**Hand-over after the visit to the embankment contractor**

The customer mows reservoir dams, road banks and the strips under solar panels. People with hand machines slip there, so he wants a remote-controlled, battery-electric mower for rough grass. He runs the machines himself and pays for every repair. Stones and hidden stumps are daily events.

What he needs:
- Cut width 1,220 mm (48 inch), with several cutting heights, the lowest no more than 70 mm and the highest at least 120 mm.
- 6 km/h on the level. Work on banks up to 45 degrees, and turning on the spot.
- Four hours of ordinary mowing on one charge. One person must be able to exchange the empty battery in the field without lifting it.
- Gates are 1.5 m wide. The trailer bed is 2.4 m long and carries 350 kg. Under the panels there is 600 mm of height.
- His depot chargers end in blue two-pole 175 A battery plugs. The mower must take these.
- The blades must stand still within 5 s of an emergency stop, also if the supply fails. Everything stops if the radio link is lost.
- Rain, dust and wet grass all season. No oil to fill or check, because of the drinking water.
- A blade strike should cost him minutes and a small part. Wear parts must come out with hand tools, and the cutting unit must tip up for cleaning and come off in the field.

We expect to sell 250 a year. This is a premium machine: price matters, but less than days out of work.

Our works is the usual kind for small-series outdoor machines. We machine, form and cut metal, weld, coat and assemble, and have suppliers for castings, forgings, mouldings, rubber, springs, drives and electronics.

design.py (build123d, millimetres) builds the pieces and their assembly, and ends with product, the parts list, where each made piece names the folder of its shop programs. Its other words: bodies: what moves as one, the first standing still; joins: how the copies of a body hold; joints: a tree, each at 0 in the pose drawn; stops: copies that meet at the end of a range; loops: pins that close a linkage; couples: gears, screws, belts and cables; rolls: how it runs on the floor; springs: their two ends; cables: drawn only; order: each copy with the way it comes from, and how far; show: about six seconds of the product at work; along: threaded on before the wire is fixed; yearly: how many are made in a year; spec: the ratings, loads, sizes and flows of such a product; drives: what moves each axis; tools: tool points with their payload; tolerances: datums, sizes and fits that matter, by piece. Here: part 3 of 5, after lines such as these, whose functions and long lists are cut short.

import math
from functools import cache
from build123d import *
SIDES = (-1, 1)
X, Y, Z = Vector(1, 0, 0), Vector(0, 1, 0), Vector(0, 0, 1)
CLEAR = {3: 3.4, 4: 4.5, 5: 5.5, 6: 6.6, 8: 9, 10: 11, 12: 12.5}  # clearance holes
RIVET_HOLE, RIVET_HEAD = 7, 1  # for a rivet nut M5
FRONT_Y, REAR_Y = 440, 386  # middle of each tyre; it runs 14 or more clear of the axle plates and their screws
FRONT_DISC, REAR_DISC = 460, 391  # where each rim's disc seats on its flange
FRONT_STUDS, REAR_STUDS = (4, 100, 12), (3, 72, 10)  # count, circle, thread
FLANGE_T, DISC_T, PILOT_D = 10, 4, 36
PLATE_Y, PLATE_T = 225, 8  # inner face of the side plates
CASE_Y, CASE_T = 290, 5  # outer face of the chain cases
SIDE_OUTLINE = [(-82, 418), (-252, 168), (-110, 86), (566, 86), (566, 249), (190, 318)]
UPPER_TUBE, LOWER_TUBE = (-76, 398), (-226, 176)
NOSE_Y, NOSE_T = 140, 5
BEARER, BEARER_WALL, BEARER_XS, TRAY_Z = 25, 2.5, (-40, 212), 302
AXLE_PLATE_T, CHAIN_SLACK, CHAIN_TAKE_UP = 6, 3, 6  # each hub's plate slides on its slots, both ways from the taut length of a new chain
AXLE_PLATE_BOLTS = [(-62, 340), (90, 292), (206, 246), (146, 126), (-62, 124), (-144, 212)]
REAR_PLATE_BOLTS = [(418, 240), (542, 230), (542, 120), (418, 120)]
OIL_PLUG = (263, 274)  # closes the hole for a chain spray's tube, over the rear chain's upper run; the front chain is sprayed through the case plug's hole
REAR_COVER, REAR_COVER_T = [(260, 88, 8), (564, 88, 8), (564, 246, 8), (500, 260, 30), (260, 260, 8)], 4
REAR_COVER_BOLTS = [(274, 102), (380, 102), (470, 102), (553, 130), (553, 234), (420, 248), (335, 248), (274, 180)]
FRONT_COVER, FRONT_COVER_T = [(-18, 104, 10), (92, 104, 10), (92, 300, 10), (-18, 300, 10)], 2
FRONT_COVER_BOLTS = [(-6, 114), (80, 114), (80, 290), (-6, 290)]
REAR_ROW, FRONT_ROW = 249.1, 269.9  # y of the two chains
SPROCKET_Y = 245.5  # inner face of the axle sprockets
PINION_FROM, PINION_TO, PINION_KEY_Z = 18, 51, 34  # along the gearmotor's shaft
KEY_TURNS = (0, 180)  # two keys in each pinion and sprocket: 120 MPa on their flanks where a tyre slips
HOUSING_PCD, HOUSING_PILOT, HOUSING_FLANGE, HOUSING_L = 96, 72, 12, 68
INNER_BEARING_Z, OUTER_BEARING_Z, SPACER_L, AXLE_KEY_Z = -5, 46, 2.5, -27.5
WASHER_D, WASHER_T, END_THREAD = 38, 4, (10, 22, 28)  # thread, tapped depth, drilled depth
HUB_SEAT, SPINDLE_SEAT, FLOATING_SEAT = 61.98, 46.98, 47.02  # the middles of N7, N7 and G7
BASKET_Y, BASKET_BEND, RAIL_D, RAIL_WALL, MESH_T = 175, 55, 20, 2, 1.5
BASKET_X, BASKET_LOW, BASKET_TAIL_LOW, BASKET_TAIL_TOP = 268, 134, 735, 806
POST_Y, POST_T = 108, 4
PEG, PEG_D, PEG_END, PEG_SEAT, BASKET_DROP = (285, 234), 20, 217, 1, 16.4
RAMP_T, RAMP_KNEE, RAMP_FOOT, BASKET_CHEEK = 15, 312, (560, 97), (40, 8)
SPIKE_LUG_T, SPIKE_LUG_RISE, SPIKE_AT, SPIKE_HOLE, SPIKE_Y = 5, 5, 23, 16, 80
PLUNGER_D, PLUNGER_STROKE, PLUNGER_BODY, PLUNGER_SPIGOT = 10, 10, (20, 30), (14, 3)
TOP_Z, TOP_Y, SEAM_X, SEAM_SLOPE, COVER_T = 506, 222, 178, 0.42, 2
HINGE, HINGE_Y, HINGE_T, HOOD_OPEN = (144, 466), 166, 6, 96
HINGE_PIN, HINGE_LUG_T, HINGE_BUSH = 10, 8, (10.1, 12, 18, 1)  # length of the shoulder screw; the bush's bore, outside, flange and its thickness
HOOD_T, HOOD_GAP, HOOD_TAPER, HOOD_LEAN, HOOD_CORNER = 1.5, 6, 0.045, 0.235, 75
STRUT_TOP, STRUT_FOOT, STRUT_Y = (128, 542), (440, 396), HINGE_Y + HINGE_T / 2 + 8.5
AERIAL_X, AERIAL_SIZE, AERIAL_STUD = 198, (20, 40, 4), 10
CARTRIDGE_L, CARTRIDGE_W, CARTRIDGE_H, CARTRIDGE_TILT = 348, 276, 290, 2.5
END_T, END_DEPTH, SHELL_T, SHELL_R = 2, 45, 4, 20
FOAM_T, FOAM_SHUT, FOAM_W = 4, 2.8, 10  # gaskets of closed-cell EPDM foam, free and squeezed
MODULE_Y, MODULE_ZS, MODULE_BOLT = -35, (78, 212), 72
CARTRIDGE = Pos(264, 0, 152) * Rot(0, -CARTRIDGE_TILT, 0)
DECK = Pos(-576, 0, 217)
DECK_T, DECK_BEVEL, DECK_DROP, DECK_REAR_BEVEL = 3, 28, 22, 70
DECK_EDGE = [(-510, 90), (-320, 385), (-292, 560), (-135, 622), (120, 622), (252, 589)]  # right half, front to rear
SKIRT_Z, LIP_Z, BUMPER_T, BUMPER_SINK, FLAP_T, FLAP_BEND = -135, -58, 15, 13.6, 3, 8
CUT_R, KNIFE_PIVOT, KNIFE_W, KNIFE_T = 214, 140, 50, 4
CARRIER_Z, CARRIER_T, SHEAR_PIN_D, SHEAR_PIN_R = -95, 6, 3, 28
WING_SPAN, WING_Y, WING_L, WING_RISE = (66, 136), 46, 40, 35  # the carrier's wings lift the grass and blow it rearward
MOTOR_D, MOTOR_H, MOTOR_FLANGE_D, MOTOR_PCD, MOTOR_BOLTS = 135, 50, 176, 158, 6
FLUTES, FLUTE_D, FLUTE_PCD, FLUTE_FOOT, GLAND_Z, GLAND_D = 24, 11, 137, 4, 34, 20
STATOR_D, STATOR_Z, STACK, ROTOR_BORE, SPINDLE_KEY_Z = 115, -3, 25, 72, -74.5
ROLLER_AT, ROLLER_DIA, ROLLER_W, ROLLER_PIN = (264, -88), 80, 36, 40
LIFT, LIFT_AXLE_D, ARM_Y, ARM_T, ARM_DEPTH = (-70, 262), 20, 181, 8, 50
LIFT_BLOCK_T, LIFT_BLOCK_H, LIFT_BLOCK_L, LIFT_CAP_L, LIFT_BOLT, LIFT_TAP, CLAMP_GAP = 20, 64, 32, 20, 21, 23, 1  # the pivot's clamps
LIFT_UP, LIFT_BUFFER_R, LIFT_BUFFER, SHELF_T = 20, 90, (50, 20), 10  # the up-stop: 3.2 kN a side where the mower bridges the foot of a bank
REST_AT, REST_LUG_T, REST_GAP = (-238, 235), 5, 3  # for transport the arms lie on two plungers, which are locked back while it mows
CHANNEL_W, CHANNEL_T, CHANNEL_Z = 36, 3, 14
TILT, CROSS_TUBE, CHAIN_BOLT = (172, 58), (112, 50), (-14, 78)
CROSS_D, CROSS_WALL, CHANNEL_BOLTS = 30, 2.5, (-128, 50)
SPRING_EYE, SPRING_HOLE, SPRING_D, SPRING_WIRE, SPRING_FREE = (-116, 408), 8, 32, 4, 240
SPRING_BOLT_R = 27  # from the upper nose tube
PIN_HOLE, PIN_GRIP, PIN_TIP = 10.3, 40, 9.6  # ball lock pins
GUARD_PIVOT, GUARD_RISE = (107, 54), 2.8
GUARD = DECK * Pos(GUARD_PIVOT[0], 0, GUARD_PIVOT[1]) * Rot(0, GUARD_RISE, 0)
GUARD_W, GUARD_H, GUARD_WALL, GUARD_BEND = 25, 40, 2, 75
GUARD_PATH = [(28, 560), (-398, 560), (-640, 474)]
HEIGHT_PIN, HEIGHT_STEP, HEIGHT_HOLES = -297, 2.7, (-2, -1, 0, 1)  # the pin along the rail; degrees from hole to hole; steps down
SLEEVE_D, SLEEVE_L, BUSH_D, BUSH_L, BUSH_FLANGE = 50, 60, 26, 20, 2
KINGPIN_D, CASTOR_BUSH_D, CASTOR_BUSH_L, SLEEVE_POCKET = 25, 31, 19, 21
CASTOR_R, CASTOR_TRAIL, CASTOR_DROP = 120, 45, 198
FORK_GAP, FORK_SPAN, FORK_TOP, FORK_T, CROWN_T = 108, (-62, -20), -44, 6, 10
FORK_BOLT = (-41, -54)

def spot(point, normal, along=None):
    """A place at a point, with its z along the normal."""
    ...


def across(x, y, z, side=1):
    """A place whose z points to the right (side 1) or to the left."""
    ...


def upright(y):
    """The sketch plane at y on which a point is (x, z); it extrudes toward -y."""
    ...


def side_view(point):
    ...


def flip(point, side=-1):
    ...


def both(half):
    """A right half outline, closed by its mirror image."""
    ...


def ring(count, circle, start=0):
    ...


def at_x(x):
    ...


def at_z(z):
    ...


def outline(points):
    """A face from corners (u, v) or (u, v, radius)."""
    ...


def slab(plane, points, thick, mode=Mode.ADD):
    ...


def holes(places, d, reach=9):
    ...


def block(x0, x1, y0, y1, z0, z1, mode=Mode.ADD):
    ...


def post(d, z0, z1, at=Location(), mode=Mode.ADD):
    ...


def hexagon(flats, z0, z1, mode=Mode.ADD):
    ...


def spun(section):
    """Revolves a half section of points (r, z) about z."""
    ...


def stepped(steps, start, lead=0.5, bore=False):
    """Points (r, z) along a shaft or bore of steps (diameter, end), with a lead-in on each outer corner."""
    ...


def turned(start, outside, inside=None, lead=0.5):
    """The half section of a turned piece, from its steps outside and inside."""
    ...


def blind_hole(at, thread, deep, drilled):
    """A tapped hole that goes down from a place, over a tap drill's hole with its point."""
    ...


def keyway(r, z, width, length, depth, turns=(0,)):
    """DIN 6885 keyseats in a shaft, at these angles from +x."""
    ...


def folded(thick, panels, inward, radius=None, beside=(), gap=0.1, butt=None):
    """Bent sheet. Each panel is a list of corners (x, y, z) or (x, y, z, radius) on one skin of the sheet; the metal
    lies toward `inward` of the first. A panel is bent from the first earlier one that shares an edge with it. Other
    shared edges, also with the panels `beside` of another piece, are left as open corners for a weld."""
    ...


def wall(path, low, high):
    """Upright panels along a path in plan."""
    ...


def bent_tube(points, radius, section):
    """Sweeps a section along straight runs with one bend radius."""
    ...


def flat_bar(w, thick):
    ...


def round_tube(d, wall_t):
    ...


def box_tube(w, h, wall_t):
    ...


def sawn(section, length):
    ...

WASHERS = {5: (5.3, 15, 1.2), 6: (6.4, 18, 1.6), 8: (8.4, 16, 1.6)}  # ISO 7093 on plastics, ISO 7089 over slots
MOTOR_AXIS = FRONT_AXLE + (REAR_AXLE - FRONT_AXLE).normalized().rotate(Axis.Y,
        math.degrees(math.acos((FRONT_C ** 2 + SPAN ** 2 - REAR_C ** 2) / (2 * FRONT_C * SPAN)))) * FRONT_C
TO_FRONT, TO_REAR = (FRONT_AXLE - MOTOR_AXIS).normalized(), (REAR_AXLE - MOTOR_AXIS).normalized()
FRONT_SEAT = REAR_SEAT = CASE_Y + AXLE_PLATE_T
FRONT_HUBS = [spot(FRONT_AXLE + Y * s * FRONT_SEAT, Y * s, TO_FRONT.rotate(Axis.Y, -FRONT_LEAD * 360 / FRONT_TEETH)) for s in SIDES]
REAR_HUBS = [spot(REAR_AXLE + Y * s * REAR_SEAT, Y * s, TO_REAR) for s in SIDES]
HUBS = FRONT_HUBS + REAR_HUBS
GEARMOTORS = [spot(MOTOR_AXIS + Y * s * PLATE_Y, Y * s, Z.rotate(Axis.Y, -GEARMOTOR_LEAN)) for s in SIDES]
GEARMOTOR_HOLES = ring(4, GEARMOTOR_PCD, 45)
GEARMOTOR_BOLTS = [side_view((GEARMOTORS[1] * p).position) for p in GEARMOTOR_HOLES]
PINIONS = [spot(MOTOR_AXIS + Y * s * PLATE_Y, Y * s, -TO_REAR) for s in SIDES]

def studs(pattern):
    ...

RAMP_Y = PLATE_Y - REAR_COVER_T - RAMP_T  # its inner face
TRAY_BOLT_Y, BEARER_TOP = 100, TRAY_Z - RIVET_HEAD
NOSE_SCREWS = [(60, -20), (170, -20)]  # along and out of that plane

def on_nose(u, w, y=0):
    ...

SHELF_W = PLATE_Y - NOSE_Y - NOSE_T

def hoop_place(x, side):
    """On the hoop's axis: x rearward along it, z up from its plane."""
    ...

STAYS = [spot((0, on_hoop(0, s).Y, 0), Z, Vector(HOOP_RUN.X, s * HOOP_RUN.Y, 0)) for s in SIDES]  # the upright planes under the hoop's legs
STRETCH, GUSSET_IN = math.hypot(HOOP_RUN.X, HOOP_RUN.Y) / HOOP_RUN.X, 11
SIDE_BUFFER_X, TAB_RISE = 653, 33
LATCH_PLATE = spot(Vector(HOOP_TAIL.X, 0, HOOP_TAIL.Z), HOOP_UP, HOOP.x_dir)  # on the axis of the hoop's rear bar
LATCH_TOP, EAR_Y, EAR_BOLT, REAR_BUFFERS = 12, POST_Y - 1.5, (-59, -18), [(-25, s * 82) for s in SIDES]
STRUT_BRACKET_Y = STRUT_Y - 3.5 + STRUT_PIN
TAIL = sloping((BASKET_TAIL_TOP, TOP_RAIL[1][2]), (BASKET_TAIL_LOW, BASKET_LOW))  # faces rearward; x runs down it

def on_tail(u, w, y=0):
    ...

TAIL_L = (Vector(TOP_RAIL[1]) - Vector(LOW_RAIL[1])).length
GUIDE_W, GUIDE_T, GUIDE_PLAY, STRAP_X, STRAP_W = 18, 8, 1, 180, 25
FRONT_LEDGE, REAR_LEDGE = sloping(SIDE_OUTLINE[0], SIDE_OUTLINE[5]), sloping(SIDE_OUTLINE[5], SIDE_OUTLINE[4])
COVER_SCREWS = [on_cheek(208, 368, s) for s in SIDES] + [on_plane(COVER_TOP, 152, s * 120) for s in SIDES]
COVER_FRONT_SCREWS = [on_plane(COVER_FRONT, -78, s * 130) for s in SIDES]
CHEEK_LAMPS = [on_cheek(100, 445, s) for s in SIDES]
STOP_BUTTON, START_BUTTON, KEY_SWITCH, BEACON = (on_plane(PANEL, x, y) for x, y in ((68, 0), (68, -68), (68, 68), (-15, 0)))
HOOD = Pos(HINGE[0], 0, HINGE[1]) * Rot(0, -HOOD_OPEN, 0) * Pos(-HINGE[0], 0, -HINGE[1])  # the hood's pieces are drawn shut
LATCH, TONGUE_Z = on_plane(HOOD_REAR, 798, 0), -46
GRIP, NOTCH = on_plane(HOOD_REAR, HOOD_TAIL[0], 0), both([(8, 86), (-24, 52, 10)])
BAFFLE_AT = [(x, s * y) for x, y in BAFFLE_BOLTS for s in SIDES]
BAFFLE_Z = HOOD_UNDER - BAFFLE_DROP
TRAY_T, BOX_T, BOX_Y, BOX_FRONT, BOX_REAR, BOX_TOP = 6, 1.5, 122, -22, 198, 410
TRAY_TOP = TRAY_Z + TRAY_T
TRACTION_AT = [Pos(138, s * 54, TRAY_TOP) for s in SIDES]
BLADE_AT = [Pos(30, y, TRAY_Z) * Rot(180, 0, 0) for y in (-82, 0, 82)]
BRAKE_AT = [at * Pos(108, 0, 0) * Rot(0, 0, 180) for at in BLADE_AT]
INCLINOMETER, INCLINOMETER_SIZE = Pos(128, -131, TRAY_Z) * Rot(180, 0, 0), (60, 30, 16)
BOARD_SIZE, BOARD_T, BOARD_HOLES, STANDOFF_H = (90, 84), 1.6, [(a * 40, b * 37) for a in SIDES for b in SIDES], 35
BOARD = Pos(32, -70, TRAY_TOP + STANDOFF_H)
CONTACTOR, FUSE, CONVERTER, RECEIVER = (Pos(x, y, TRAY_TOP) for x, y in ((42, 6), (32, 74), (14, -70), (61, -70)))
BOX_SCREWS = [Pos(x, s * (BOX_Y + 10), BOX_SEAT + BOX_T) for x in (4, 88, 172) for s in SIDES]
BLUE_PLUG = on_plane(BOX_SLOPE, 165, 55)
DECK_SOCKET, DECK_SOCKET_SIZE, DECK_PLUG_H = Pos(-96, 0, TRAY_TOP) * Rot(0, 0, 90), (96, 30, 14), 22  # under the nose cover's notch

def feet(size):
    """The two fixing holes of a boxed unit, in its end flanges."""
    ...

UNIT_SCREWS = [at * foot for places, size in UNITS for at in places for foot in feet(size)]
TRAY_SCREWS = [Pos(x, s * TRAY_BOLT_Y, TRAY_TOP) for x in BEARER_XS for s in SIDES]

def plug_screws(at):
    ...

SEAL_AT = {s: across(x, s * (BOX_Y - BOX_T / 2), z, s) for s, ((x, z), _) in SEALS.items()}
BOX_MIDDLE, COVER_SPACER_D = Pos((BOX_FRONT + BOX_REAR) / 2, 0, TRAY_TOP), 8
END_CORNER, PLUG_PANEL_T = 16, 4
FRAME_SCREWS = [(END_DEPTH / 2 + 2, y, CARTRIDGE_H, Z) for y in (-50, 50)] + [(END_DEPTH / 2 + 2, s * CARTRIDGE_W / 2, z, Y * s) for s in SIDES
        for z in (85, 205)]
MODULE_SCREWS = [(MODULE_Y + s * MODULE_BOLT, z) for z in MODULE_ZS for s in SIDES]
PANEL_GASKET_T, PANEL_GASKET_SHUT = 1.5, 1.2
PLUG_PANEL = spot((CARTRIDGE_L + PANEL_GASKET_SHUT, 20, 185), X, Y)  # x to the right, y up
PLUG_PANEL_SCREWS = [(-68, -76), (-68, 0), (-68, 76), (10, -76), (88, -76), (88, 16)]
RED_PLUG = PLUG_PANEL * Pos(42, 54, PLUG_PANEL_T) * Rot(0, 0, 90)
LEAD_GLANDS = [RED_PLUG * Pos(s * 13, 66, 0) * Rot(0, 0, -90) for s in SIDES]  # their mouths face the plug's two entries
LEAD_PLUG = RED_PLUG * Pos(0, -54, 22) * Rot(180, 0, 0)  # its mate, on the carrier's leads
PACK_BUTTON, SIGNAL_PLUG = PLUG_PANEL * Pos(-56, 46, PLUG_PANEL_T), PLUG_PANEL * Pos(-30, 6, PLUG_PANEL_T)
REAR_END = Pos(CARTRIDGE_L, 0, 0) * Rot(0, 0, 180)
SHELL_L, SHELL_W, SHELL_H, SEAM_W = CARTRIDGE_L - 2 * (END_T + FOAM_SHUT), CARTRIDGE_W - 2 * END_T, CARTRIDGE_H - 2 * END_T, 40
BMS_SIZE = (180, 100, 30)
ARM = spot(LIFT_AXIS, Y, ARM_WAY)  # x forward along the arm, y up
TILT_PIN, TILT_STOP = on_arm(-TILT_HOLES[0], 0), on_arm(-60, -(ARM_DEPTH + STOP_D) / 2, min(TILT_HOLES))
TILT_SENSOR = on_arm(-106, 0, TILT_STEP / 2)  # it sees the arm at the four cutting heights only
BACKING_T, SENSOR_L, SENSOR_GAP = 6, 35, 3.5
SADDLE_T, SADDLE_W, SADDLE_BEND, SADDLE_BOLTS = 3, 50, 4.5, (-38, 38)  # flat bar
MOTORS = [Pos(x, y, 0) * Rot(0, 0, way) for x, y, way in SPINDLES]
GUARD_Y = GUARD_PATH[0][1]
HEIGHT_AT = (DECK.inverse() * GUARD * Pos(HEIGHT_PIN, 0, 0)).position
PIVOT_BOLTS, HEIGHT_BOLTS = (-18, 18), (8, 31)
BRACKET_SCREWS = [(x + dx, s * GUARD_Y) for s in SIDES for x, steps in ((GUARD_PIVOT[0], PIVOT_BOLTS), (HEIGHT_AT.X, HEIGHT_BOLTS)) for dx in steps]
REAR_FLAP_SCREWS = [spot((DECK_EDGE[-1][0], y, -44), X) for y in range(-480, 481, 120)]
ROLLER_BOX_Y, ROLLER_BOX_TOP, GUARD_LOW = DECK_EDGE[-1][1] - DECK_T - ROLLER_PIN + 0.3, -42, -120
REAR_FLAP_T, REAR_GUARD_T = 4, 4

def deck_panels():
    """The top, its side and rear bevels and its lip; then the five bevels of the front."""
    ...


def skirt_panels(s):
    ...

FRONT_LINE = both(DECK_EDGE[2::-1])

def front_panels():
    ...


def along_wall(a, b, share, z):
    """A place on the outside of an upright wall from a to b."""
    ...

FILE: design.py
def bumper_screws(s):
    a, b, c, d = [flip(p, s) for p in DECK_EDGE[2:]]
    return [along_wall(*w) for w in ((a, b, 0.38, -62), (a, b, 0.62, -102), (b, c, 0.2, -58), (b, c, 0.2, -108), (b, c, 0.82, -58), (b, c, 0.82, -108),
                                     (c, d, 0.5, -75))]


FRONT_FLAP_SCREWS = [along_wall(a, b, share, -42) for a, b in zip(FRONT_LINE, FRONT_LINE[1:]) for share in (0.25, 0.75)]


@cache
def make_deck_top():
    with BuildPart() as top:
        add(folded(DECK_T, deck_panels()[:-5], -Z, beside=deck_panels()[-5:] + skirt_panels(-1) + skirt_panels(1), gap=1))
        for s in SIDES:
            block(DECK_EDGE[-1][0] - 9, DECK_EDGE[-1][0] + 9, s * (ROLLER_BOX_Y - 0.2), s * 600, ROLLER_BOX_TOP, LIP_Z - 1, Mode.SUBTRACT)  # room for the roller
        holes(MOTORS, MOTOR_D + 0.6)
        holes([m * p for m in MOTORS for p in ring(MOTOR_BOLTS, MOTOR_PCD, 30)], CLEAR[6])
        holes([Pos(x, s * ARM_Y, 0) for x in CHANNEL_BOLTS for s in SIDES], CLEAR[8])
        holes([Pos(CROSS_TUBE[0] + x, 0, 0) for x in SADDLE_BOLTS], CLEAR[8])
        holes([Pos(*p) for p in BRACKET_SCREWS], CLEAR[8], 4)
        holes(REAR_FLAP_SCREWS, CLEAR[6], 4)
    return top.part


@cache
def make_front_bevel():
    with BuildPart() as bevel:
        add(folded(DECK_T, deck_panels()[-5:], -Z, beside=deck_panels()[:-5] + front_panels()))
    return bevel.part


def side_skirt(s):
    with BuildPart() as skirt:
        add(folded(DECK_T, skirt_panels(s), Y * -s, BUMPER_T - DECK_T, deck_panels()))
        holes(bumper_screws(s), CLEAR[6], 4)
        holes([across(ROLLER_AT[0], s * DECK_EDGE[-1][1], ROLLER_AT[1])], CLEAR[12], 4)
    return skirt.part


@cache
def make_left_skirt():
    return side_skirt(-1)


@cache
def make_right_skirt():
    return side_skirt(1)

@cache
def make_front_skirt():
    with BuildPart() as skirt:
        add(folded(DECK_T, front_panels(), X, FLAP_BEND - DECK_T, deck_panels() + skirt_panels(-1) + skirt_panels(1), butt=2.6))
        holes(FRONT_FLAP_SCREWS, CLEAR[6], 4)
    return skirt.part


def beside_path(path, by):
    """A path in plan, moved to its left."""
    points = [Vector(p) for p in path]
    ways = [(b - a).normalized() for a, b in zip(points, points[1:])]
    lefts = [(Z.cross(a) + Z.cross(b)) / (1 + a.dot(b)) for a, b in zip(ways[:1] + ways, ways + ways[-1:])]
    return [tuple(p + n * by)[:2] for p, n in zip(points, lefts)]


@cache
def make_front_flap():
    line = beside_path(FRONT_LINE, DECK_T)
    for end, on in ((0, 1), (-1, -2)):
        line[end] = tuple(Vector(line[end]) + (Vector(line[on]) - Vector(line[end])).normalized() * 12)[:2]
    panels = wall(line, SKIRT_Z, -DECK_DROP - 7)
    with BuildPart() as flap:
        add(folded(FLAP_T, [panels[k] for k in (2, 1, 3, 0, 4)], X, FLAP_BEND))
        holes(FRONT_FLAP_SCREWS, CLEAR[6], 8)
    return flap.part


@cache
def make_rear_flap():
    with BuildPart() as flap:
        x = DECK_EDGE[-1][0] - DECK_T
        block(x - REAR_FLAP_T, x, -528, 528, -125, -31)
        holes(REAR_FLAP_SCREWS, CLEAR[6], 9)
    return flap.part


@cache
def make_rear_guard():
    """It clamps the rear flap and bars the cutting plane; the grass leaves through its slots and under it."""
    face, bolts = at_x(DECK_EDGE[-1][0] - DECK_T - REAR_FLAP_T - REAR_GUARD_T), [p.position.Y for p in REAR_FLAP_SCREWS]
    with BuildPart() as guard:
        slab(face, [(s * (ROLLER_BOX_Y - 2), z, 5) for s, z in ((-1, GUARD_LOW), (1, GUARD_LOW), (1, -31), (-1, -31))], REAR_GUARD_T)
        for a, b in zip(bolts, bolts[1:]):
            slab(face, [(a + 12, -92, 8), (b - 12, -92, 8), (b - 12, LIP_Z, 8), (a + 12, LIP_Z, 8)], REAR_GUARD_T, Mode.SUBTRACT)
        holes(REAR_FLAP_SCREWS, CLEAR[6], 12)
    return guard.part


def roller_box(s):
    """It shuts the corner ahead of the roller, and carries the inner end of the roller's pin."""
    front, tail, top = ROLLER_AT[0] - ROLLER_DIA / 2 - 10, ROLLER_AT[0] + 20, ROLLER_BOX_TOP - 0.1
    (x0, y0), (x1, y1) = DECK_EDGE[-2:]
    skirt = y0 + (y1 - y0) * (front + DECK_T - x0) / (x1 - x0) - DECK_T * math.hypot(1, (y1 - y0) / (x1 - x0)) - 0.05
    y = s * ROLLER_BOX_Y
    cheek = [(front, y, top), (DECK_EDGE[-1][0] + 4, y, top), (tail, y, top - 25, 10), (tail, y, GUARD_LOW, 15), (front, y, GUARD_LOW)]
    with BuildPart() as box:
        add(folded(DECK_T, [cheek, *wall([(front, y), (front, s * skirt)], GUARD_LOW, top)], Y * s))
        holes([across(ROLLER_AT[0], y, ROLLER_AT[1])], 16.4, 4)
    return box.part


@cache
def make_left_roller_box():
    return roller_box(-1)


@cache
def make_right_roller_box():
    return roller_box(1)


def bumper(s):
    a, b, c, d = [Vector(flip(p, s)) for p in DECK_EDGE[2:]]
    a, d = a + (b - a) * 0.08, d + (c - d) * 0.14
    top, low = -DECK_DROP - 6, SKIRT_Z - 10
    at = lambda p, z, *r: (p.X, p.Y, z, *r)
    panels = [[at(b, top), at(c, top), at(c, low), at(b, low)], [at(a, top, 6), at(b, top), at(b, low), at(a + (b - a) * 0.45, low, 20), at(a, low + 48, 10)],
              [at(c, top), at(d, top, 6), at(d, low + 40, 10), at(d + (c - d) * 0.4, low + 8, 10), at(c, low)]]
    with BuildPart() as pad:
        add(folded(BUMPER_T, panels, Y * s, BUMPER_T))
        with Locations(*[p * Pos(0, 0, BUMPER_T) for p in bumper_screws(s)]):
            CounterSinkHole(CLEAR[6] / 2, BUMPER_SINK / 2, BUMPER_T + 1, 90)
    return pad.part


@cache
def make_left_bumper():
    return bumper(-1)


@cache
def make_right_bumper():
    return bumper(1)


BAFFLE_R, BAFFLE_ARC = CUT_R + 14, 64


@cache
def make_blade_baffle():
    half = math.radians(BAFFLE_ARC / 2)
    apex, reach = -(BAFFLE_R + DECK_T) / math.cos(half), (BAFFLE_R + DECK_T) * math.tan(half) + 15
    end = (apex + reach * math.sin(half), reach * math.cos(half))
    with BuildPart() as baffle:  # leads the cut grass round to the rear
        add(folded(DECK_T, wall([flip(end), (apex, 0), end], -108, -DECK_T), X, BAFFLE_R))
    return baffle.part


ROLLER_SECTION = stepped([(ROLLER_DIA, ROLLER_W)], 0, 7) + stepped([(16.3, ROLLER_W)], 0, bore=True)[::-1]


@cache
def make_deck_roller():
    with BuildPart() as roller:
        spun(ROLLER_SECTION)
    return roller.part


# ---------------------------------------------------------------- blade motors: z as on the deck

MOUTH_Z, SHIELD_TOP, SHIELD_FLANGE, SHIELD_END = -17, -11, 9, -72
O_RING_CORD, O_RING_GROOVE = 2, 2.75  # a three-cornered groove in the housing's mouth: 20 % squeeze
UPPER_BEARING_Z, LOWER_BEARING_Z, HUB_END = SHIELD_TOP - 12, -62, CARRIER_Z - 5.5
ROTOR_Z, ROTOR_L = STATOR_Z - 2, STACK + 4
STATOR_SEAT, SPIGOT_SEAT, WAVE_GAP = STATOR_D - 0.09, STATOR_D + 0.05, 2  # the stator is shrunk in; a wave spring presses on the floating upper bearing
SOCKET_FLAT, SOCKET_FLAT_Z, STATOR_SCREW_Z, SHIELD_BOLTS = MOTOR_D / 2 - 3, GLAND_Z - 15, STATOR_Z + STACK / 2, ring(3, MOTOR_PCD)
MOTOR_SECTION = stepped([(MOTOR_FLANGE_D, -DECK_T), (MOTOR_D, MOTOR_H)], MOUTH_Z, 1) + [(0, MOTOR_H), (0, MOTOR_H - 4)] + [
    (55.7, MOTOR_H - 4), (55.7, STATOR_Z + STACK), (STATOR_SEAT / 2, STATOR_Z + STACK), (STATOR_SEAT / 2, STATOR_Z - 1), (SPIGOT_SEAT / 2, STATOR_Z - 2),
    (SPIGOT_SEAT / 2, MOUTH_Z + O_RING_GROOVE), (SPIGOT_SEAT / 2 + O_RING_GROOVE, MOUTH_Z)]
SHIELD_SECTION = turned(SHIELD_END, [(62, MOUTH_Z - SHIELD_FLANGE), (MOTOR_FLANGE_D, MOUTH_Z), (STATOR_D, SHIELD_TOP)],
                        [(SPINDLE_SEAT, LOWER_BEARING_Z + 14), (39, UPPER_BEARING_Z - WAVE_GAP), (FLOATING_SEAT, SHIELD_TOP)])
SPINDLE_SECTION = turned(HUB_END + 1.5, [(20, LOWER_BEARING_Z + 14), (25.01, SHIELD_TOP), (30, ROTOR_Z - 3), (22.04, ROTOR_Z + ROTOR_L)])
ROTOR_HUB_SECTION = turned(ROTOR_Z - 3, [(76, ROTOR_Z), (ROTOR_BORE - 0.04, ROTOR_Z + ROTOR_L)], [(22, ROTOR_Z + ROTOR_L)])
BLADE_HUB_SECTION = turned(HUB_END, [(30, CARRIER_Z), (78, SHIELD_END - 2), (35, LOWER_BEARING_Z - 1.5), (28.5, LOWER_BEARING_Z)], [(20.03, LOWER_BEARING_Z)])
KNIFE_BUSH_SECTION = turned(-KNIFE_T - 3.4, [(30, -KNIFE_T - 0.4), (18, 0)], [(10.2, 0)], 0.3)
SPINDLE_KEYSEAT, SPINDLE_THREAD, HUB_KEYWAY = (10, SPINDLE_KEY_Z, 6, 22, 3.5), (10, 18, 22), (6, 12.8)
SHEAR_PINS = ring(2, 2 * SHEAR_PIN_R, 90)


@cache
def make_motor_housing():
    with BuildPart() as housing:
        spun(MOTOR_SECTION)
        with Locations(*[p * Pos(0, 0, FLUTE_FOOT) for p in ring(FLUTES, FLUTE_PCD)[1:]]):
            Cylinder(FLUTE_D / 2, MOTOR_H, align=(Align.CENTER, Align.CENTER, Align.MIN), mode=Mode.SUBTRACT)
        holes([p * Pos(0, 0, -10) for p in ring(MOTOR_BOLTS, MOTOR_PCD, 30)], CLEAR[6])
        holes([p * Pos(0, 0, -10) for p in SHIELD_BOLTS], 5)
        block(SOCKET_FLAT, MOTOR_D, -30, 30, SOCKET_FLAT_Z, MOTOR_H, Mode.SUBTRACT)  # the socket seals on this flat, and passes the deck's hole
        holes([spot((MOTOR_D / 2 - 6, 0, GLAND_Z), X)], GLAND_D)
        holes([spot((MOTOR_D / 2 - 6, 0, STATOR_SCREW_Z), X)], 5)
    return housing.part


@cache
def make_end_shield():
    with BuildPart() as shield:
        spun(SHIELD_SECTION)
        holes([p * Pos(0, 0, MOUTH_Z) for p in ring(MOTOR_BOLTS, MOTOR_PCD, 30)], 6, 10)
        holes([p * Pos(0, 0, MOUTH_Z) for p in SHIELD_BOLTS], CLEAR[5], 10)
    return shield.part


@cache
def make_spindle():
    with BuildPart() as spindle:
        spun(SPINDLE_SECTION)
        keyway(*SPINDLE_KEYSEAT)
        blind_hole(spot((0, 0, HUB_END + 1.5), -Z), *SPINDLE_THREAD)
    return spindle.part


@cache
def make_rotor_hub():
    with BuildPart() as hub:
        spun(ROTOR_HUB_SECTION)
    return hub.part


@cache
def make_stator():
    with BuildPart() as stator:
        spun([(43.5, 0), *stepped([(STATOR_D, STACK)], 0, 0.4), (43.5, STACK)])
        with Locations((0, 0, STACK / 2)):
            with PolarLocations(43.5, 24):
                Box(2.4, 1.2, STACK, mode=Mode.SUBTRACT)  # slot mouths
        holes([spot((STATOR_D / 2, 0, STACK / 2), X)], 5.1, 2)  # for the tip of the set screw
    return stator.part


@cache
def make_windings():
    with BuildPart() as windings:
        for z, way in ((0, -1), (STACK, 1)):
            spun([(44.8, z), (54.7, z), (54.7, z + way * 4.5), (52.7, z + way * 6.5), (46.8, z + way * 6.5), (44.8, z + way * 4.5)])
    return windings.part


@cache
def make_rotor():
    with BuildPart() as rotor:
        spun([(42.9, 0), (42.9, ROTOR_L), *stepped([(ROTOR_BORE, ROTOR_L)], 0, bore=True)[::-1]])
        with Locations((0, 0, ROTOR_L / 2)):
            with PolarLocations(42.9, 14):
                Box(6, 0.8, ROTOR_L, mode=Mode.SUBTRACT)  # between the magnets
    return rotor.part


@cache
def make_set_screw(d, length):
    with BuildPart() as screw:  # ISO 4026
        spun(turned(-length, [(d, 0)]))
        hexagon(d / 2, -3, 0, Mode.SUBTRACT)
    return screw.part


SOCKET_FLANGE = 1.5


@cache
def make_motor_socket():
    with BuildPart() as socket:  # M20 x 1.5, with an O-ring under its flange
        spun([(0, -9), (GLAND_D / 2, -9), (GLAND_D / 2, 0), (12, 0), (12, SOCKET_FLANGE), (8, SOCKET_FLANGE), (8, -7), (0, -7)])
    return socket.part


@cache
def make_motor_plug():
    with BuildPart() as plug:
        spun([(0, -7), (7.95, -7), (7.95, SOCKET_FLANGE), (12, SOCKET_FLANGE), (12, 16, 1), (10.5, 16), (10.5, 31, 3), (5.7, 31), (5.7, 20), (0, 20)])
    return plug.part


@cache
def make_blade_hub():
    with BuildPart() as hub:
        spun(BLADE_HUB_SECTION)
        block(0, HUB_KEYWAY[1], -HUB_KEYWAY[0] / 2, HUB_KEYWAY[0] / 2, HUB_END, LOWER_BEARING_Z, Mode.SUBTRACT)
        holes([p * Pos(0, 0, CARRIER_Z) for p in SHEAR_PINS], SHEAR_PIN_D, 30)
    return hub.part


@cache
def make_shear_pin():
    with BuildPart() as pin:
        spun(turned(0, [(SHEAR_PIN_D + 0.08, 20)], lead=0.3))  # over its grooves
    return pin.part


@cache
def make_blade_carrier():
    (x0, x1), end, rise = WING_SPAN, KNIFE_PIVOT + 22, math.radians(WING_RISE)
    edge = lambda x: 44 - 22 * x / end
    half = [(end, -22, 0, 20), (end, 22, 0, 20), (x1, edge(x1), 0, 3), (x1, WING_Y, 0), (x0, WING_Y, 0), (x0, edge(x0), 0, 3), (0, 44, 0, 80)]
    wing = [(x0, WING_Y, 0), (x1, WING_Y, 0), *[(x, WING_Y + WING_L * math.cos(rise), WING_L * math.sin(rise), 5) for x in (x1, x0)]]
    opposite = lambda points: [(-x, -y, *rest) for x, y, *rest in points]
    with BuildPart() as carrier:
        add(folded(CARRIER_T, [half + opposite(half), wing, opposite(wing)], -Z, 1.5 * CARRIER_T))
        holes([Location()], 30.3)
        holes(SHEAR_PINS, SHEAR_PIN_D + 0.2)
        holes(ring(2, 2 * KNIFE_PIVOT), 10.3)
    return carrier.part


KNIFE_TIP, KNIFE_BEVEL, KNIFE_LAND = CUT_R - KNIFE_PIVOT, 25, 0.4


@cache
def make_knife():
    """It cuts clockwise from above, which tightens the blade screw. Its tip is an arc about its pivot, so it never swings past the cutting circle."""
    half, run = KNIFE_W / 2, 20
    with BuildPart() as knife:
        slab(at_z(-KNIFE_T), both([(-half, half, 15), (KNIFE_TIP + 5, half)]), KNIFE_T)
        post(2 * KNIFE_TIP, -KNIFE_T, 0, mode=Mode.INTERSECT)
        holes([Location()], 18.3)
        bevel = [(half, KNIFE_LAND - KNIFE_T), (half, run), (half - run, run), (half - run, KNIFE_LAND - KNIFE_T + run * math.tan(math.radians(KNIFE_BEVEL)))]
        extrude(Plane.YZ * outline([(-y, z) for y, z in bevel]), 100, both=True, mode=Mode.SUBTRACT)  # the cutting edge
    return knife.part


@cache
def make_knife_bush():
    with BuildPart() as bush:
        spun(KNIFE_BUSH_SECTION)
    return bush.part


# ---------------------------------------------------------------- guard frame and castors

GUARD_LINE = [(*p, 0) for p in both(GUARD_PATH)]
WEAR_T, WEAR_BOLTS, STRIP_T = 3, (-42, 22), 10
RAIL_HOLES = [(0, 16.25), (HEIGHT_PIN, 10.5), *[(HEIGHT_PIN + x, 12.2) for x in WEAR_BOLTS]]  # the bolts clamp through sleeves


def sleeve_centre():
    """Inside the frame's front corner, against the bend."""
    (x0, y0), (x1, y1) = GUARD_PATH[1:]
    half = (math.pi / 2 - math.atan2(y0 - y1, x0 - x1)) / 2
    room = GUARD_BEND - GUARD_W / 2 - SLEEVE_D / 2
    return x1 + GUARD_BEND - room * math.cos(half), y1 - GUARD_BEND * math.tan(half) + room * math.sin(half)


SLEEVES = [GUARD * Pos(*flip(sleeve_centre(), s), GUARD_H / 2) for s in SIDES]  # on each sleeve's top
CROWN_Z = -SLEEVE_L - BUSH_FLANGE
CASTORS = [at * across(CASTOR_TRAIL, 0, -CASTOR_DROP) for at in SLEEVES]
SLEEVE_SECTION = turned(-SLEEVE_L, [(SLEEVE_D, 0)], [(CASTOR_BUSH_D, -SLEEVE_POCKET), (42, 0)])
CASTOR_BUSH_SECTION = turned(-BUSH_FLANGE, [(WASHER_D, 0), (CASTOR_BUSH_D + 0.1, CASTOR_BUSH_L)], [(KINGPIN_D + 0.2, CASTOR_BUSH_L)], 0.4)
KINGPIN_TOP = BUSH_FLANGE + 0.3 - SLEEVE_POCKET
KINGPIN_SECTION = turned(CROWN_Z - CROWN_T - 2, [(KINGPIN_D + 4, CROWN_Z - CROWN_T), (KINGPIN_D, KINGPIN_TOP)])  # its head is welded under the crown
KINGPIN_THREAD = (10, 20, 26)
CASTOR_AXLE_D, CASTOR_AXLE_WALL = 20, 3.5
FRONT_STRIP = Location(Plane((GUARD_PATH[2][0] - GUARD_W / 2, 0, -4), x_dir=Y, z_dir=-X))
FRONT_STRIP_L, FRONT_STRIP_BOLTS, CORNER_STRIP_L, CORNER_STRIP_BOLTS = 830, (-390, -130, 130, 390), 180, (-66, 66)


def corner_strip_place(s):
    a, b = (Vector(flip(p, s)) for p in GUARD_PATH[1:])
    way = (b - a).normalized()
    out = way.cross(Z) * s
    return spot(a + way * 108 + out * GUARD_W / 2 - Z * 4, out, way)


STRIP_SCREWS = [FRONT_STRIP * Pos(x, 0, STRIP_T) for x in FRONT_STRIP_BOLTS] + [corner_strip_place(s) * Pos(x, 0, STRIP_T) for s in SIDES
        for x in CORNER_STRIP_BOLTS]


@cache
def make_guard_frame():
    with BuildPart() as frame:
        add(bent_tube(GUARD_LINE, GUARD_BEND, box_tube(GUARD_H, GUARD_W, GUARD_WALL)))
        for x, d in RAIL_HOLES:
            holes([across(x, s * GUARD_Y, 0) for s in SIDES], d, GUARD_W)
        holes([p * Pos(0, 0, -STRIP_T) for p in STRIP_SCREWS], RIVET_HOLE, 4)
    return frame.part


def strip(length, bolts):
    with BuildPart() as piece:
        slab(Plane.XY, both([(-length / 2, 15, 4), (length / 2, 15, 4)]), STRIP_T)
        holes([Pos(x, 0, 0) for x in bolts], 11, STRIP_T)  # round the sleeves that the screws clamp through
    return piece.part


@cache
def make_front_strip():
    return strip(FRONT_STRIP_L, FRONT_STRIP_BOLTS)


@cache
def make_corner_strip():
    return strip(CORNER_STRIP_L, CORNER_STRIP_BOLTS)


@cache
def make_box_plug():
    with BuildPart() as plug:
        slab(Plane.XY, both([(-GUARD_H / 2, GUARD_W / 2, 4), (GUARD_H / 2, GUARD_W / 2, 4)]), 3)
        w, h = GUARD_W / 2 - GUARD_WALL + 0.04, GUARD_H / 2 - GUARD_WALL + 0.04
        slab(at_z(-10), both([(-h, w, 2.1), (h, w, 2.1)]), 10)
    return plug.part


@cache
def make_wear_plate():
    with BuildPart() as plate:
        with BuildSketch():
            SlotOverall(28 - 2 * WEAR_BOLTS[0], 28)
        extrude(amount=WEAR_T)
        holes([Location()], PIN_HOLE)
        holes([Pos(x, 0, 0) for x in WEAR_BOLTS], 8.5)
    return plate.part


BRACKET_T, PIVOT_HALF, PIVOT_W, PIVOT_BEND = 4, GUARD_W / 2 + 4.5, 60, 6  # flat bar
PIVOT_PATH = both([(0, PIVOT_HALF - BRACKET_T / 2, z) for z in (GUARD_PIVOT[1] + 17, BRACKET_T / 2)])


@cache
def make_pivot_bracket():
    with BuildPart() as bracket:
        add(bent_tube(PIVOT_PATH, PIVOT_BEND, flat_bar(PIVOT_W, BRACKET_T)))
        holes([across(0, 0, GUARD_PIVOT[1])], PIN_HOLE, 20)
        holes([Pos(x, 0, 0) for x in PIVOT_BOLTS], CLEAR[8], 5)
    return bracket.part


HEIGHT_WALL = GUARD_W / 2 + WEAR_T + 1 + BRACKET_T  # its outer skin, from the rail's middle
HEIGHT_SPAN, HEIGHT_TOP, HEIGHT_LEDGE = (-24, 40), 109, 32


def on_rail(x, step):
    """Where a point of the rail lies on the height bracket, with the pin so many holes down."""
    p = (Pos(GUARD_PIVOT[0], 0, GUARD_PIVOT[1]) * Rot(0, GUARD_RISE - step * HEIGHT_STEP, 0) * Pos(HEIGHT_PIN + x, 0, 0)).position
    return p.X - HEIGHT_AT.X, p.Z


def height_bracket(s):
    """The pin picks one of four holes; a bolt's head in the slot keeps the rail within them."""
    line = [(-HEIGHT_WALL, HEIGHT_TOP), (-HEIGHT_WALL, 0), (HEIGHT_WALL, 0), (HEIGHT_WALL, HEIGHT_LEDGE), (HEIGHT_WALL + 34, HEIGHT_LEDGE)]
    (x0, x1), round_off = HEIGHT_SPAN, lambda p: 8 * (p in (line[0], line[-1]))
    back, base, front, ledge_panel = [[(x, s * p[0], p[1], round_off(p)) for x, p in ((x0, a), (x1, a), (x1, b), (x0, b))] for a, b in zip(line, line[1:])]
    with BuildPart() as bracket:
        add(folded(BRACKET_T, [base, back, front, ledge_panel], Z))
        holes([across(x, -s * HEIGHT_WALL, z) for x, z in (on_rail(0, k) for k in HEIGHT_HOLES)], PIN_HOLE, 5)
        with BuildSketch(upright(-s * HEIGHT_WALL)):
            top, low = (Vector(on_rail(WEAR_BOLTS[1], k)) for k in (HEIGHT_HOLES[0], HEIGHT_HOLES[-1]))
            SlotCenterPoint((top + low) / 2, top, 15)
        extrude(amount=5, both=True, mode=Mode.SUBTRACT)
        holes([Pos(x, 0, 0) for x in HEIGHT_BOLTS], CLEAR[8], 5)
    return bracket.part


@cache
def make_left_height_bracket():
    return height_bracket(-1)


@cache
def make_right_height_bracket():
    return height_bracket(1)


@cache
def make_castor_sleeve():
    with BuildPart() as sleeve:
        spun(SLEEVE_SECTION)
    return sleeve.part


@cache
def make_castor_bush():
    with BuildPart() as bush:
        spun(CASTOR_BUSH_SECTION)
    return bush.part


@cache
def make_kingpin():
    with BuildPart() as pin:
        spun(KINGPIN_SECTION)
        blind_hole(Pos(0, 0, KINGPIN_TOP), *KINGPIN_THREAD)
    return pin.part


@cache
def make_fork_crown():
    with BuildPart() as crown:
        slab(at_z(CROWN_Z - CROWN_T), both([(FORK_SPAN[0] + 3, FORK_GAP / 2), (FORK_SPAN[1] + 8, FORK_GAP / 2), (24, 26, 14)]), CROWN_T)
        holes([Pos(0, 0, CROWN_Z)], KINGPIN_D + 0.3, CROWN_T)
    return crown.part


@cache
def make_fork_leg():
    (front, rear), knee = FORK_SPAN, CROWN_Z - 16
    with BuildPart() as leg:
        slab(upright(FORK_T / 2), [(front, FORK_TOP, 4), (rear, FORK_TOP, 4), (CASTOR_TRAIL + 26, -CASTOR_DROP - 10, 14),
                                   (CASTOR_TRAIL - 6, -CASTOR_DROP - 26, 14), (front, knee, 20)], FORK_T)
        holes([across(CASTOR_TRAIL, 0, -CASTOR_DROP)], CLEAR[12])
        holes([across(FORK_BOLT[0], 0, FORK_BOLT[1])], CLEAR[8])
    return leg.part


@cache
def make_castor_axle():
    return sawn(round_tube(CASTOR_AXLE_D, CASTOR_AXLE_WALL), FORK_GAP)


@cache
def make_castor_rim():
    hub = FORK_GAP / 2 - 0.5
    half = [(10.06, hub), (16, hub), (16, 42), (25, 42), (25, 2), (43, 2, 3), (47.5, 35, 4), (63, 37), (63, 34), (51, 34)]
    with BuildPart() as wheel:
        spun(both(half))
    return wheel.part


@cache
def make_castor_tyre():
    with BuildPart() as tyre:
        spun(both([(51, 34), (63.2, 34), (76, 45, 14), (CASTOR_R - 4, 45, 22), (CASTOR_R, 12, 60)]))
    return tyre.part


# ---------------------------------------------------------------- where each copy stands

HERE = Location()
UNDER = Rot(180, 0, 0)  # turns a screw's place over: head down


def pair(y, at=HERE):
    return [at * Pos(0, s * y, 0) for s in SIDES]


def on(places, *locals_):
    """Each local place on each of the places."""
    return [at * local for at in places for local in locals_]


def up(z):
    return Pos(0, 0, z)


def below(z):
    return up(z) * UNDER


def outside(at, x, z, y):
    """On both sides of a frame at ±y, pointing outward."""
    return [at * across(x, s * y, z, s) for s in SIDES]


def inside(at, x, z, y):
    return [at * across(x, s * y, z, -s) for s in SIDES]


FRONT_FLANGES, REAR_FLANGES = on(FRONT_HUBS, up(FRONT_DISC - FRONT_SEAT)), on(REAR_HUBS, up(REAR_DISC - REAR_SEAT))
FRONT_WHEELS, REAR_WHEELS = on(FRONT_HUBS, up(FRONT_Y - FRONT_SEAT)), on(REAR_HUBS, up(REAR_Y - REAR_SEAT))
AXLE_ENDS = on(FRONT_HUBS, up(SPROCKET_Y - FRONT_SEAT)) + on(REAR_HUBS, up(SPROCKET_Y - REAR_SEAT))
BLADES = on([DECK], *MOTORS)
CARRIERS = on(BLADES, up(CARRIER_Z))
KNIVES = on(CARRIERS, *[p * up(-CARRIER_T) for p in ring(2, 2 * KNIFE_PIVOT)])
CHANNEL_OUT, CHANNEL_IN = ARM_Y + CHANNEL_W / 2, ARM_Y - CHANNEL_W / 2
TILT_PINS = outside(DECK, *TILT_PIN, CHANNEL_OUT)
HEIGHT_PINS = inside(GUARD, HEIGHT_PIN, 0, GUARD_Y - HEIGHT_WALL)
ROLLERS = inside(DECK, *ROLLER_AT, DECK_EDGE[-1][1] - DECK_T)
STRUT = spot((STRUT_FOOT[0], STRUT_Y, STRUT_FOOT[1]), Y, (STRUT_TOP[0] - STRUT_FOOT[0], 0, STRUT_TOP[1] - STRUT_FOOT[1]))
TABS = [hoop_place(SIDE_BUFFER_X, s) * Pos(0, -3 * s, 0) for s in SIDES]
PACK_ENDS = [CARTRIDGE, CARTRIDGE * REAR_END]
PACK_MIDDLE = CARTRIDGE * Pos(CARTRIDGE_L / 2, 0, CARTRIDGE_H / 2)
BMS = CARTRIDGE * across(END_T + 155, MODULE_Y + 87, MODULE_ZS[1])
PANEL_DEVICES = [STOP_BUTTON, START_BUTTON, KEY_SWITCH, BEACON, *CHEEK_LAMPS]
BAFFLE_SPOTS = [HOOD * Pos(*p) for p in BAFFLE_AT]
TO_LUG = Vector(SPRING_EYE[0] - UPPER_TUBE[0], 0, SPRING_EYE[1] - UPPER_TUBE[1])
COUPLING_PINS = outside(DECK, *TILT, CHANNEL_OUT)
SENSOR = DECK * across(TILT_SENSOR[0], ARM_T / 2 + SENSOR_GAP - ARM_Y, TILT_SENSOR[1])
CASE_BOLTS = [across(x, s * CASE_Y, z, s) for s in SIDES for x, z in AXLE_PLATE_BOLTS + REAR_PLATE_BOLTS]
SIDE_BUFFERS = [at * across(0, s * 2, TAB_RISE, s) for at, s in zip(TABS, SIDES)]
SHELVES = on(pair(PLATE_Y - SHELF_W / 2), ARM * Rot(0, 0, LIFT_UP) * Pos(LIFT_BUFFER_R, ARM_DEPTH / 2 + LIFT_BUFFER[1], 0) * Rot(-90, 0, 0))
LIFT_CLAMPS = [across(LIFT[0], s * (PLATE_Y - LIFT_BLOCK_T / 2), LIFT[1]) for s in SIDES]
SPRING_LUGS = [spot((UPPER_TUBE[0], s * ARM_Y, UPPER_TUBE[1]), Y, TO_LUG) for s in SIDES]
SPRING_BOLT = side_view((SPRING_LUGS[0] * Pos(SPRING_BOLT_R, 0, 0)).position)
LOCK_PINS = TILT_PINS + HEIGHT_PINS
REST_LUG_Y = ARM_Y - ARM_T / 2 - REST_GAP - REST_LUG_T  # its inner face
PLUNGERS = inside(LATCH_PLATE, *EAR_BOLT, EAR_Y - 3) + inside(HERE, *REST_AT, REST_LUG_Y)
CREASE = (FRONT_LEDGE.x_dir + REAR_LEDGE.x_dir).normalized()  # along the chain cases' top, where its two flanges meet
MOTOR_SOCKETS = on(BLADES, spot((SOCKET_FLAT, 0, GLAND_Z), X, Z))
AERIAL = HOOD * Pos(AERIAL_X, 0, TOP_Z)
FORK_BOLTS = [at * across(FORK_BOLT[0], 0, FORK_BOLT[1], s) for at, s in zip(SLEEVES, SIDES)]
HOOD_BUFFERS = [LATCH_PLATE * Pos(*p, LATCH_TOP) for p in REAR_BUFFERS]
SHELL_SCREWS = on(PACK_ENDS, *[spot(p[:3], p[3]) for p in FRAME_SCREWS])
FLAP_BACKS = on([DECK], *[p * below(-DECK_T - FLAP_T) for p in FRONT_FLAP_SCREWS])
CHANNEL_FEET = [DECK * Pos(x, s * ARM_Y, 0) for x in CHANNEL_BOLTS for s in SIDES]
HINGE_LUG_Y = HINGE_Y - HINGE_T / 2 - 0.2 - HINGE_BUSH[3]  # its outer face

AT = {
    # chassis
    "Side plate": pair(PLATE_Y + PLATE_T / 2),
    "Left chain case": [HERE], "Right chain case": [HERE], "Floor pan": [HERE], "Arch": [HERE], "Hoop": [HERE],
    "Nose tube": [across(x, 0, z) for x, z in (UPPER_TUBE, LOWER_TUBE)],
    "Nose plate": pair(NOSE_Y + NOSE_T / 2),
    "Front bearer": [across(BEARER_XS[0], 0, BEARER_TOP - BEARER / 2)],
    "Rear bearer": [across(BEARER_XS[1], 0, BEARER_TOP - BEARER / 2)],
    "Spring lug": on(SPRING_LUGS, *[up(s * (CHANNEL_W - CHANNEL_T) / 2) for s in SIDES]), "Spring link": SPRING_LUGS,
    "Buffer shelf": SHELVES, "Rest lug": pair(REST_LUG_Y + REST_LUG_T / 2), "Cover tab": COVER_FRONT_SCREWS,
    "Case filler": [spot((SIDE_OUTLINE[5][0], s * (PLATE_Y + PLATE_T), SIDE_OUTLINE[5][1]), CREASE * s, Y * s) for s in SIDES],
    "Access tube": [across(*on_nose(*p, s * (PLATE_Y + CASE_Y) / 2)) for s in SIDES for p in NOSE_SCREWS],
    "Hinge lug": pair(HINGE_LUG_Y - HINGE_LUG_T / 2, Pos(HINGE[0], 0, HINGE[1])), "Hinge bush": outside(HERE, *HINGE, HINGE_LUG_Y),

    "Hoop stay": STAYS, "Hoop gusset": [at * Pos(0, -s * GUSSET_IN, 0) for at, s in zip(STAYS, SIDES)],
    "Hoop tab": TABS, "Latch plate": [LATCH_PLATE], "Strut bracket": [HERE],
    "Side buffer": SIDE_BUFFERS, "Rear buffer": HOOD_BUFFERS, "Lift buffer": on(SHELVES, UNDER),
    "Buffer nut": on(SIDE_BUFFERS, below(-4)) + on(HOOD_BUFFERS, below(-3)),
    "Nose cover": [HERE], "Weld nut": [at for p in NOSE_SCREWS for at in inside(HERE, *side_view(on_nose(*p)), NOSE_Y - COVER_T)],
    "Nose screw": [at for p in NOSE_SCREWS for at in outside(HERE, *side_view(on_nose(*p)), NOSE_Y + NOSE_T)],
    # basket
    "Top rail": [HERE], "Low rail": [HERE], "Left mesh": [HERE], "Right mesh": [HERE], "Basket floor": [HERE],
    "Basket post": pair(POST_Y + POST_T / 2),
    "Tail plate": [spot(on_tail(TAIL_L - 150, -56), TAIL.z_dir, TAIL.x_dir)],
    "Basket handle": [across(*on_tail(TAIL_L - 48, -14))],
    "Cartridge guide": [CARTRIDGE * Pos(CARTRIDGE_L / 2, 0, 0) * Rot(0, 0, 90 - 90 * s) for s in SIDES],
    "Basket cheek": pair(BASKET_Y), "Basket peg": outside(HERE, *PEG, BASKET_Y), "Basket ramp": pair(RAMP_Y + RAMP_T / 2),
    "Spike lug": pair(SPIKE_Y, Pos(BASKET_TAIL_LOW, 0, BASKET_LOW + SPIKE_LUG_RISE)),
    "Plunger body": PLUNGERS, "Plunger pin": PLUNGERS[:2] + on(PLUNGERS[2:], up(PLUNGER_STROKE)),
    # drive
    "Gearmotor case": GEARMOTORS, "Gearmotor output": PINIONS, "Twin pinion": PINIONS,
    "Gearmotor screw": on(GEARMOTORS, *[p * up(PLATE_T) for p in GEARMOTOR_HOLES]),
    "Case plug": outside(HERE, *max(GEARMOTOR_BOLTS, key=lambda p: p[0] - p[1]), CASE_Y),  # the axle plate covers the other three ways to those screws
    "Pinion key": on(PINIONS, *[Rot(0, 0, turn) * Pos(8.5, 0, PINION_KEY_Z) for turn in KEY_TURNS]),
    "Axle key": on(HUBS, *[Rot(0, 0, turn) * Pos(11, 0, AXLE_KEY_Z) for turn in KEY_TURNS]),
    "Drive washer": on(PINIONS, up(PINION_TO)) + on(AXLE_ENDS, UNDER),
    "Drive screw": on(PINIONS, up(PINION_TO + WASHER_T)) + on(AXLE_ENDS, below(-WASHER_T)),
    "Front chain": [spot(MOTOR_AXIS + Y * s * FRONT_ROW, Y, TO_FRONT) for s in SIDES],
    "Rear chain": [spot(MOTOR_AXIS + Y * s * REAR_ROW, Y, TO_REAR) for s in SIDES],
    "Oil plug": outside(HERE, *OIL_PLUG, CASE_Y),
    "Axle plate": pair(CASE_Y + AXLE_PLATE_T / 2), "Rear axle plate": pair(CASE_Y + AXLE_PLATE_T / 2),
    "Axle plate washer": on(CASE_BOLTS, up(AXLE_PLATE_T)), "Axle plate screw": on(CASE_BOLTS, up(AXLE_PLATE_T + WASHERS[8][2])),
    "Case nut": on(CASE_BOLTS, below(-CASE_T)),
    "Bearing housing": HUBS,
    "Housing screw": on(HUBS, *[p * below(-AXLE_PLATE_T) for p in ring(4, HOUSING_PCD, 45)]),
    "Hub bearing 6206 inner ring": on(HUBS, up(INNER_BEARING_Z)), "Hub bearing 6206 outer ring": on(HUBS, up(INNER_BEARING_Z)),
    "Hub bearing 6007 inner ring": on(HUBS, up(OUTER_BEARING_Z)), "Hub bearing 6007 outer ring": on(HUBS, up(OUTER_BEARING_Z)),
    "Hub seal": on(HUBS, up(HOUSING_L - 7.5)),
    "Axle spacer": on(HUBS, up(INNER_BEARING_Z - SPACER_L)),
    "Front axle": FRONT_HUBS, "Rear axle": REAR_HUBS, "Front sprocket": FRONT_HUBS, "Rear sprocket": REAR_HUBS,
    "Front flange": FRONT_FLANGES, "Rear flange": REAR_FLANGES,
    "Front stud": on(FRONT_FLANGES, *[p * below(-FLANGE_T) for p in studs(FRONT_STUDS)]),
    "Rear stud": on(REAR_FLANGES, *[p * below(-FLANGE_T) for p in studs(REAR_STUDS)]),
    "Front wheel nut": on(FRONT_FLANGES, *[p * up(DISC_T) for p in studs(FRONT_STUDS)]),
    "Rear wheel nut": on(REAR_FLANGES, *[p * up(DISC_T) for p in studs(REAR_STUDS)]),
    "Front rim": FRONT_WHEELS, "Front tyre": FRONT_WHEELS, "Rear rim": REAR_WHEELS, "Rear tyre": REAR_WHEELS,
    "Valve": [at * Rot(0, 0, s * -113) * spot((109, 0, 65), -X) for at, s in zip(FRONT_WHEELS, SIDES)]
    + [at * Rot(0, 0, s * -120) * spot((63, 0, 34.5), -X) for at, s in zip(REAR_WHEELS, SIDES)],
    "Sprocket cover": pair(PLATE_Y - REAR_COVER_T / 2), "Chain cover": pair(PLATE_Y - FRONT_COVER_T / 2),
    "Sprocket cover screw": [at for p in REAR_COVER_BOLTS for at in inside(HERE, *p, PLATE_Y - REAR_COVER_T)],
    "Chain cover screw": [at for p in FRONT_COVER_BOLTS for at in inside(HERE, *p, PLATE_Y - FRONT_COVER_T)],
    # electrics
    "Tray": [HERE], "Tray screw": TRAY_SCREWS, "Bearer rivet nut": on(TRAY_SCREWS, up(BEARER_TOP - TRAY_TOP)), "Traction controller": TRACTION_AT,
    "Blade controller": BLADE_AT, "Blade brake": BRAKE_AT, "Inclination sensor": [INCLINOMETER],
    "Contactor": [CONTACTOR], "Fuse box": [FUSE], "Converter": [CONVERTER], "Radio receiver": [RECEIVER * Rot(0, 0, 90)],
    "Unit screw": UNIT_SCREWS, "Main board": [BOARD],
    "Standoff": [BOARD * Pos(*p, -STANDOFF_H) for p in BOARD_HOLES], "Board screw": [BOARD * Pos(*p, BOARD_T) for p in BOARD_HOLES],
    "Electronics cover": [HERE], "Electronics cover screw": BOX_SCREWS,
    "Cover gasket": [BOX_MIDDLE], "Cover spacer": on(BOX_SCREWS, up(-BOX_T - FOAM_SHUT)), "Left cable seal": [SEAL_AT[-1]], "Right cable seal": [SEAL_AT[1]],
    "Deck socket": [DECK_SOCKET], "Deck plug": [DECK_SOCKET * up(DECK_SOCKET_SIZE[2])],
    "Blue plug": [BLUE_PLUG], "Blue plug screw": plug_screws(BLUE_PLUG), "Blue plug nut": on(plug_screws(BLUE_PLUG), below(-22 - BOX_T)),
    "Red plug": [CARTRIDGE * RED_PLUG], "Lead plug": [CARTRIDGE * LEAD_PLUG], "Plug screw": plug_screws(CARTRIDGE * RED_PLUG),
    "Top cover": [HERE], "Control panel": [HERE], "Top cover screw": COVER_SCREWS + COVER_FRONT_SCREWS,
    "Stop button": [STOP_BUTTON], "Stop button head": [STOP_BUTTON], "Start button": [START_BUTTON], "Key switch": [KEY_SWITCH], "Beacon": [BEACON],
    "Cheek lamp": CHEEK_LAMPS,
    "Panel nut": on(PANEL_DEVICES, below(-COVER_T)) + [HOOD * LATCH * below(-HOOD_T)]
    + on([CARTRIDGE * PACK_BUTTON, CARTRIDGE * SIGNAL_PLUG], below(-PLUG_PANEL_T)),
    # hood
    "Hood top": [HOOD], "Hood skirt": [HOOD], "Hood baffle": [HOOD],
    "Hinge plate": pair(HINGE_Y, Pos(HINGE[0], 0, HINGE[1])),
    "Hinge screw": inside(HERE, *HINGE, HINGE_Y - HINGE_T / 2 - HINGE_PIN),
    "Notch trim": [HOOD * GRIP], "Aerial": [AERIAL], "Aerial nut": [AERIAL * below(-HOOD_T)],
    "Baffle spacer": on(BAFFLE_SPOTS, up(BAFFLE_Z)), "Baffle screw": on(BAFFLE_SPOTS, up(TOP_Z)), "Baffle nut": on(BAFFLE_SPOTS[2:], below(BAFFLE_Z - HOOD_T)),
    "Baffle buffer": on(BAFFLE_SPOTS[:2], below(BAFFLE_Z - HOOD_T)),
    "Latch body": [HOOD * LATCH], "Latch wing": [HOOD * LATCH], "Latch tongue": [HOOD * LATCH * up(TONGUE_Z)],
    "Tongue screw": [HOOD * LATCH * below(TONGUE_Z - 3)],
    "Gas strut tube": [STRUT], "Gas strut rod": [STRUT],
    "Strut screw": [across(STRUT_TOP[0], STRUT_Y + 3.5, STRUT_TOP[1]), across(STRUT_FOOT[0], STRUT_Y - 3.5, STRUT_FOOT[1], -1)],
    "Strut nut": [across(STRUT_FOOT[0], STRUT_BRACKET_Y + 3, STRUT_FOOT[1])],
    # cartridge
    "Front end plate": PACK_ENDS[:1], "Rear end plate": PACK_ENDS[1:], "End band": PACK_ENDS,
    "Battery shell": [PACK_MIDDLE, PACK_MIDDLE * UNDER], "Seam strip": inside(PACK_MIDDLE, 0, 0, SHELL_W / 2 - SHELL_T),
    "End gasket": on(PACK_ENDS, spot((END_T, 0, CARTRIDGE_H / 2), X, Y)), "Panel gasket": [CARTRIDGE * PLUG_PANEL * up(-PANEL_GASKET_SHUT)],
    "Lead gland": on([CARTRIDGE], *LEAD_GLANDS),
    "Shell screw": SHELL_SCREWS, "Shell insert": on(SHELL_SCREWS, up(-END_T - SHELL_T)),
    "Cell module": [CARTRIDGE * Pos(END_T, MODULE_Y, z) for z in MODULE_ZS],
    "Module screw": [CARTRIDGE * spot((x, y, z), X * e) for x, e in ((0, -1), (CARTRIDGE_L, 1)) for y, z in MODULE_SCREWS],
    "Battery manager": [BMS], "Manager screw": on([BMS], *feet(BMS_SIZE)),
    "Plug panel": [CARTRIDGE * PLUG_PANEL], "Plug panel screw": [CARTRIDGE * PLUG_PANEL * Pos(*p, PLUG_PANEL_T) for p in PLUG_PANEL_SCREWS],
    "Plug panel nut": [CARTRIDGE * PLUG_PANEL * Pos(*p) * below(-PANEL_GASKET_SHUT - END_T) for p in PLUG_PANEL_SCREWS],
    "Pack button": [CARTRIDGE * PACK_BUTTON], "Signal plug": [CARTRIDGE * SIGNAL_PLUG],
    "Case band": [CARTRIDGE * Pos(x, 0, 0) for x in (70, CARTRIDGE_L - 80)],
    "Tie strap": [CARTRIDGE * Pos(STRAP_X, 0, 0)], "Buckle": [CARTRIDGE * Pos(STRAP_X, 45, CARTRIDGE_H - END_T + 1.5)],
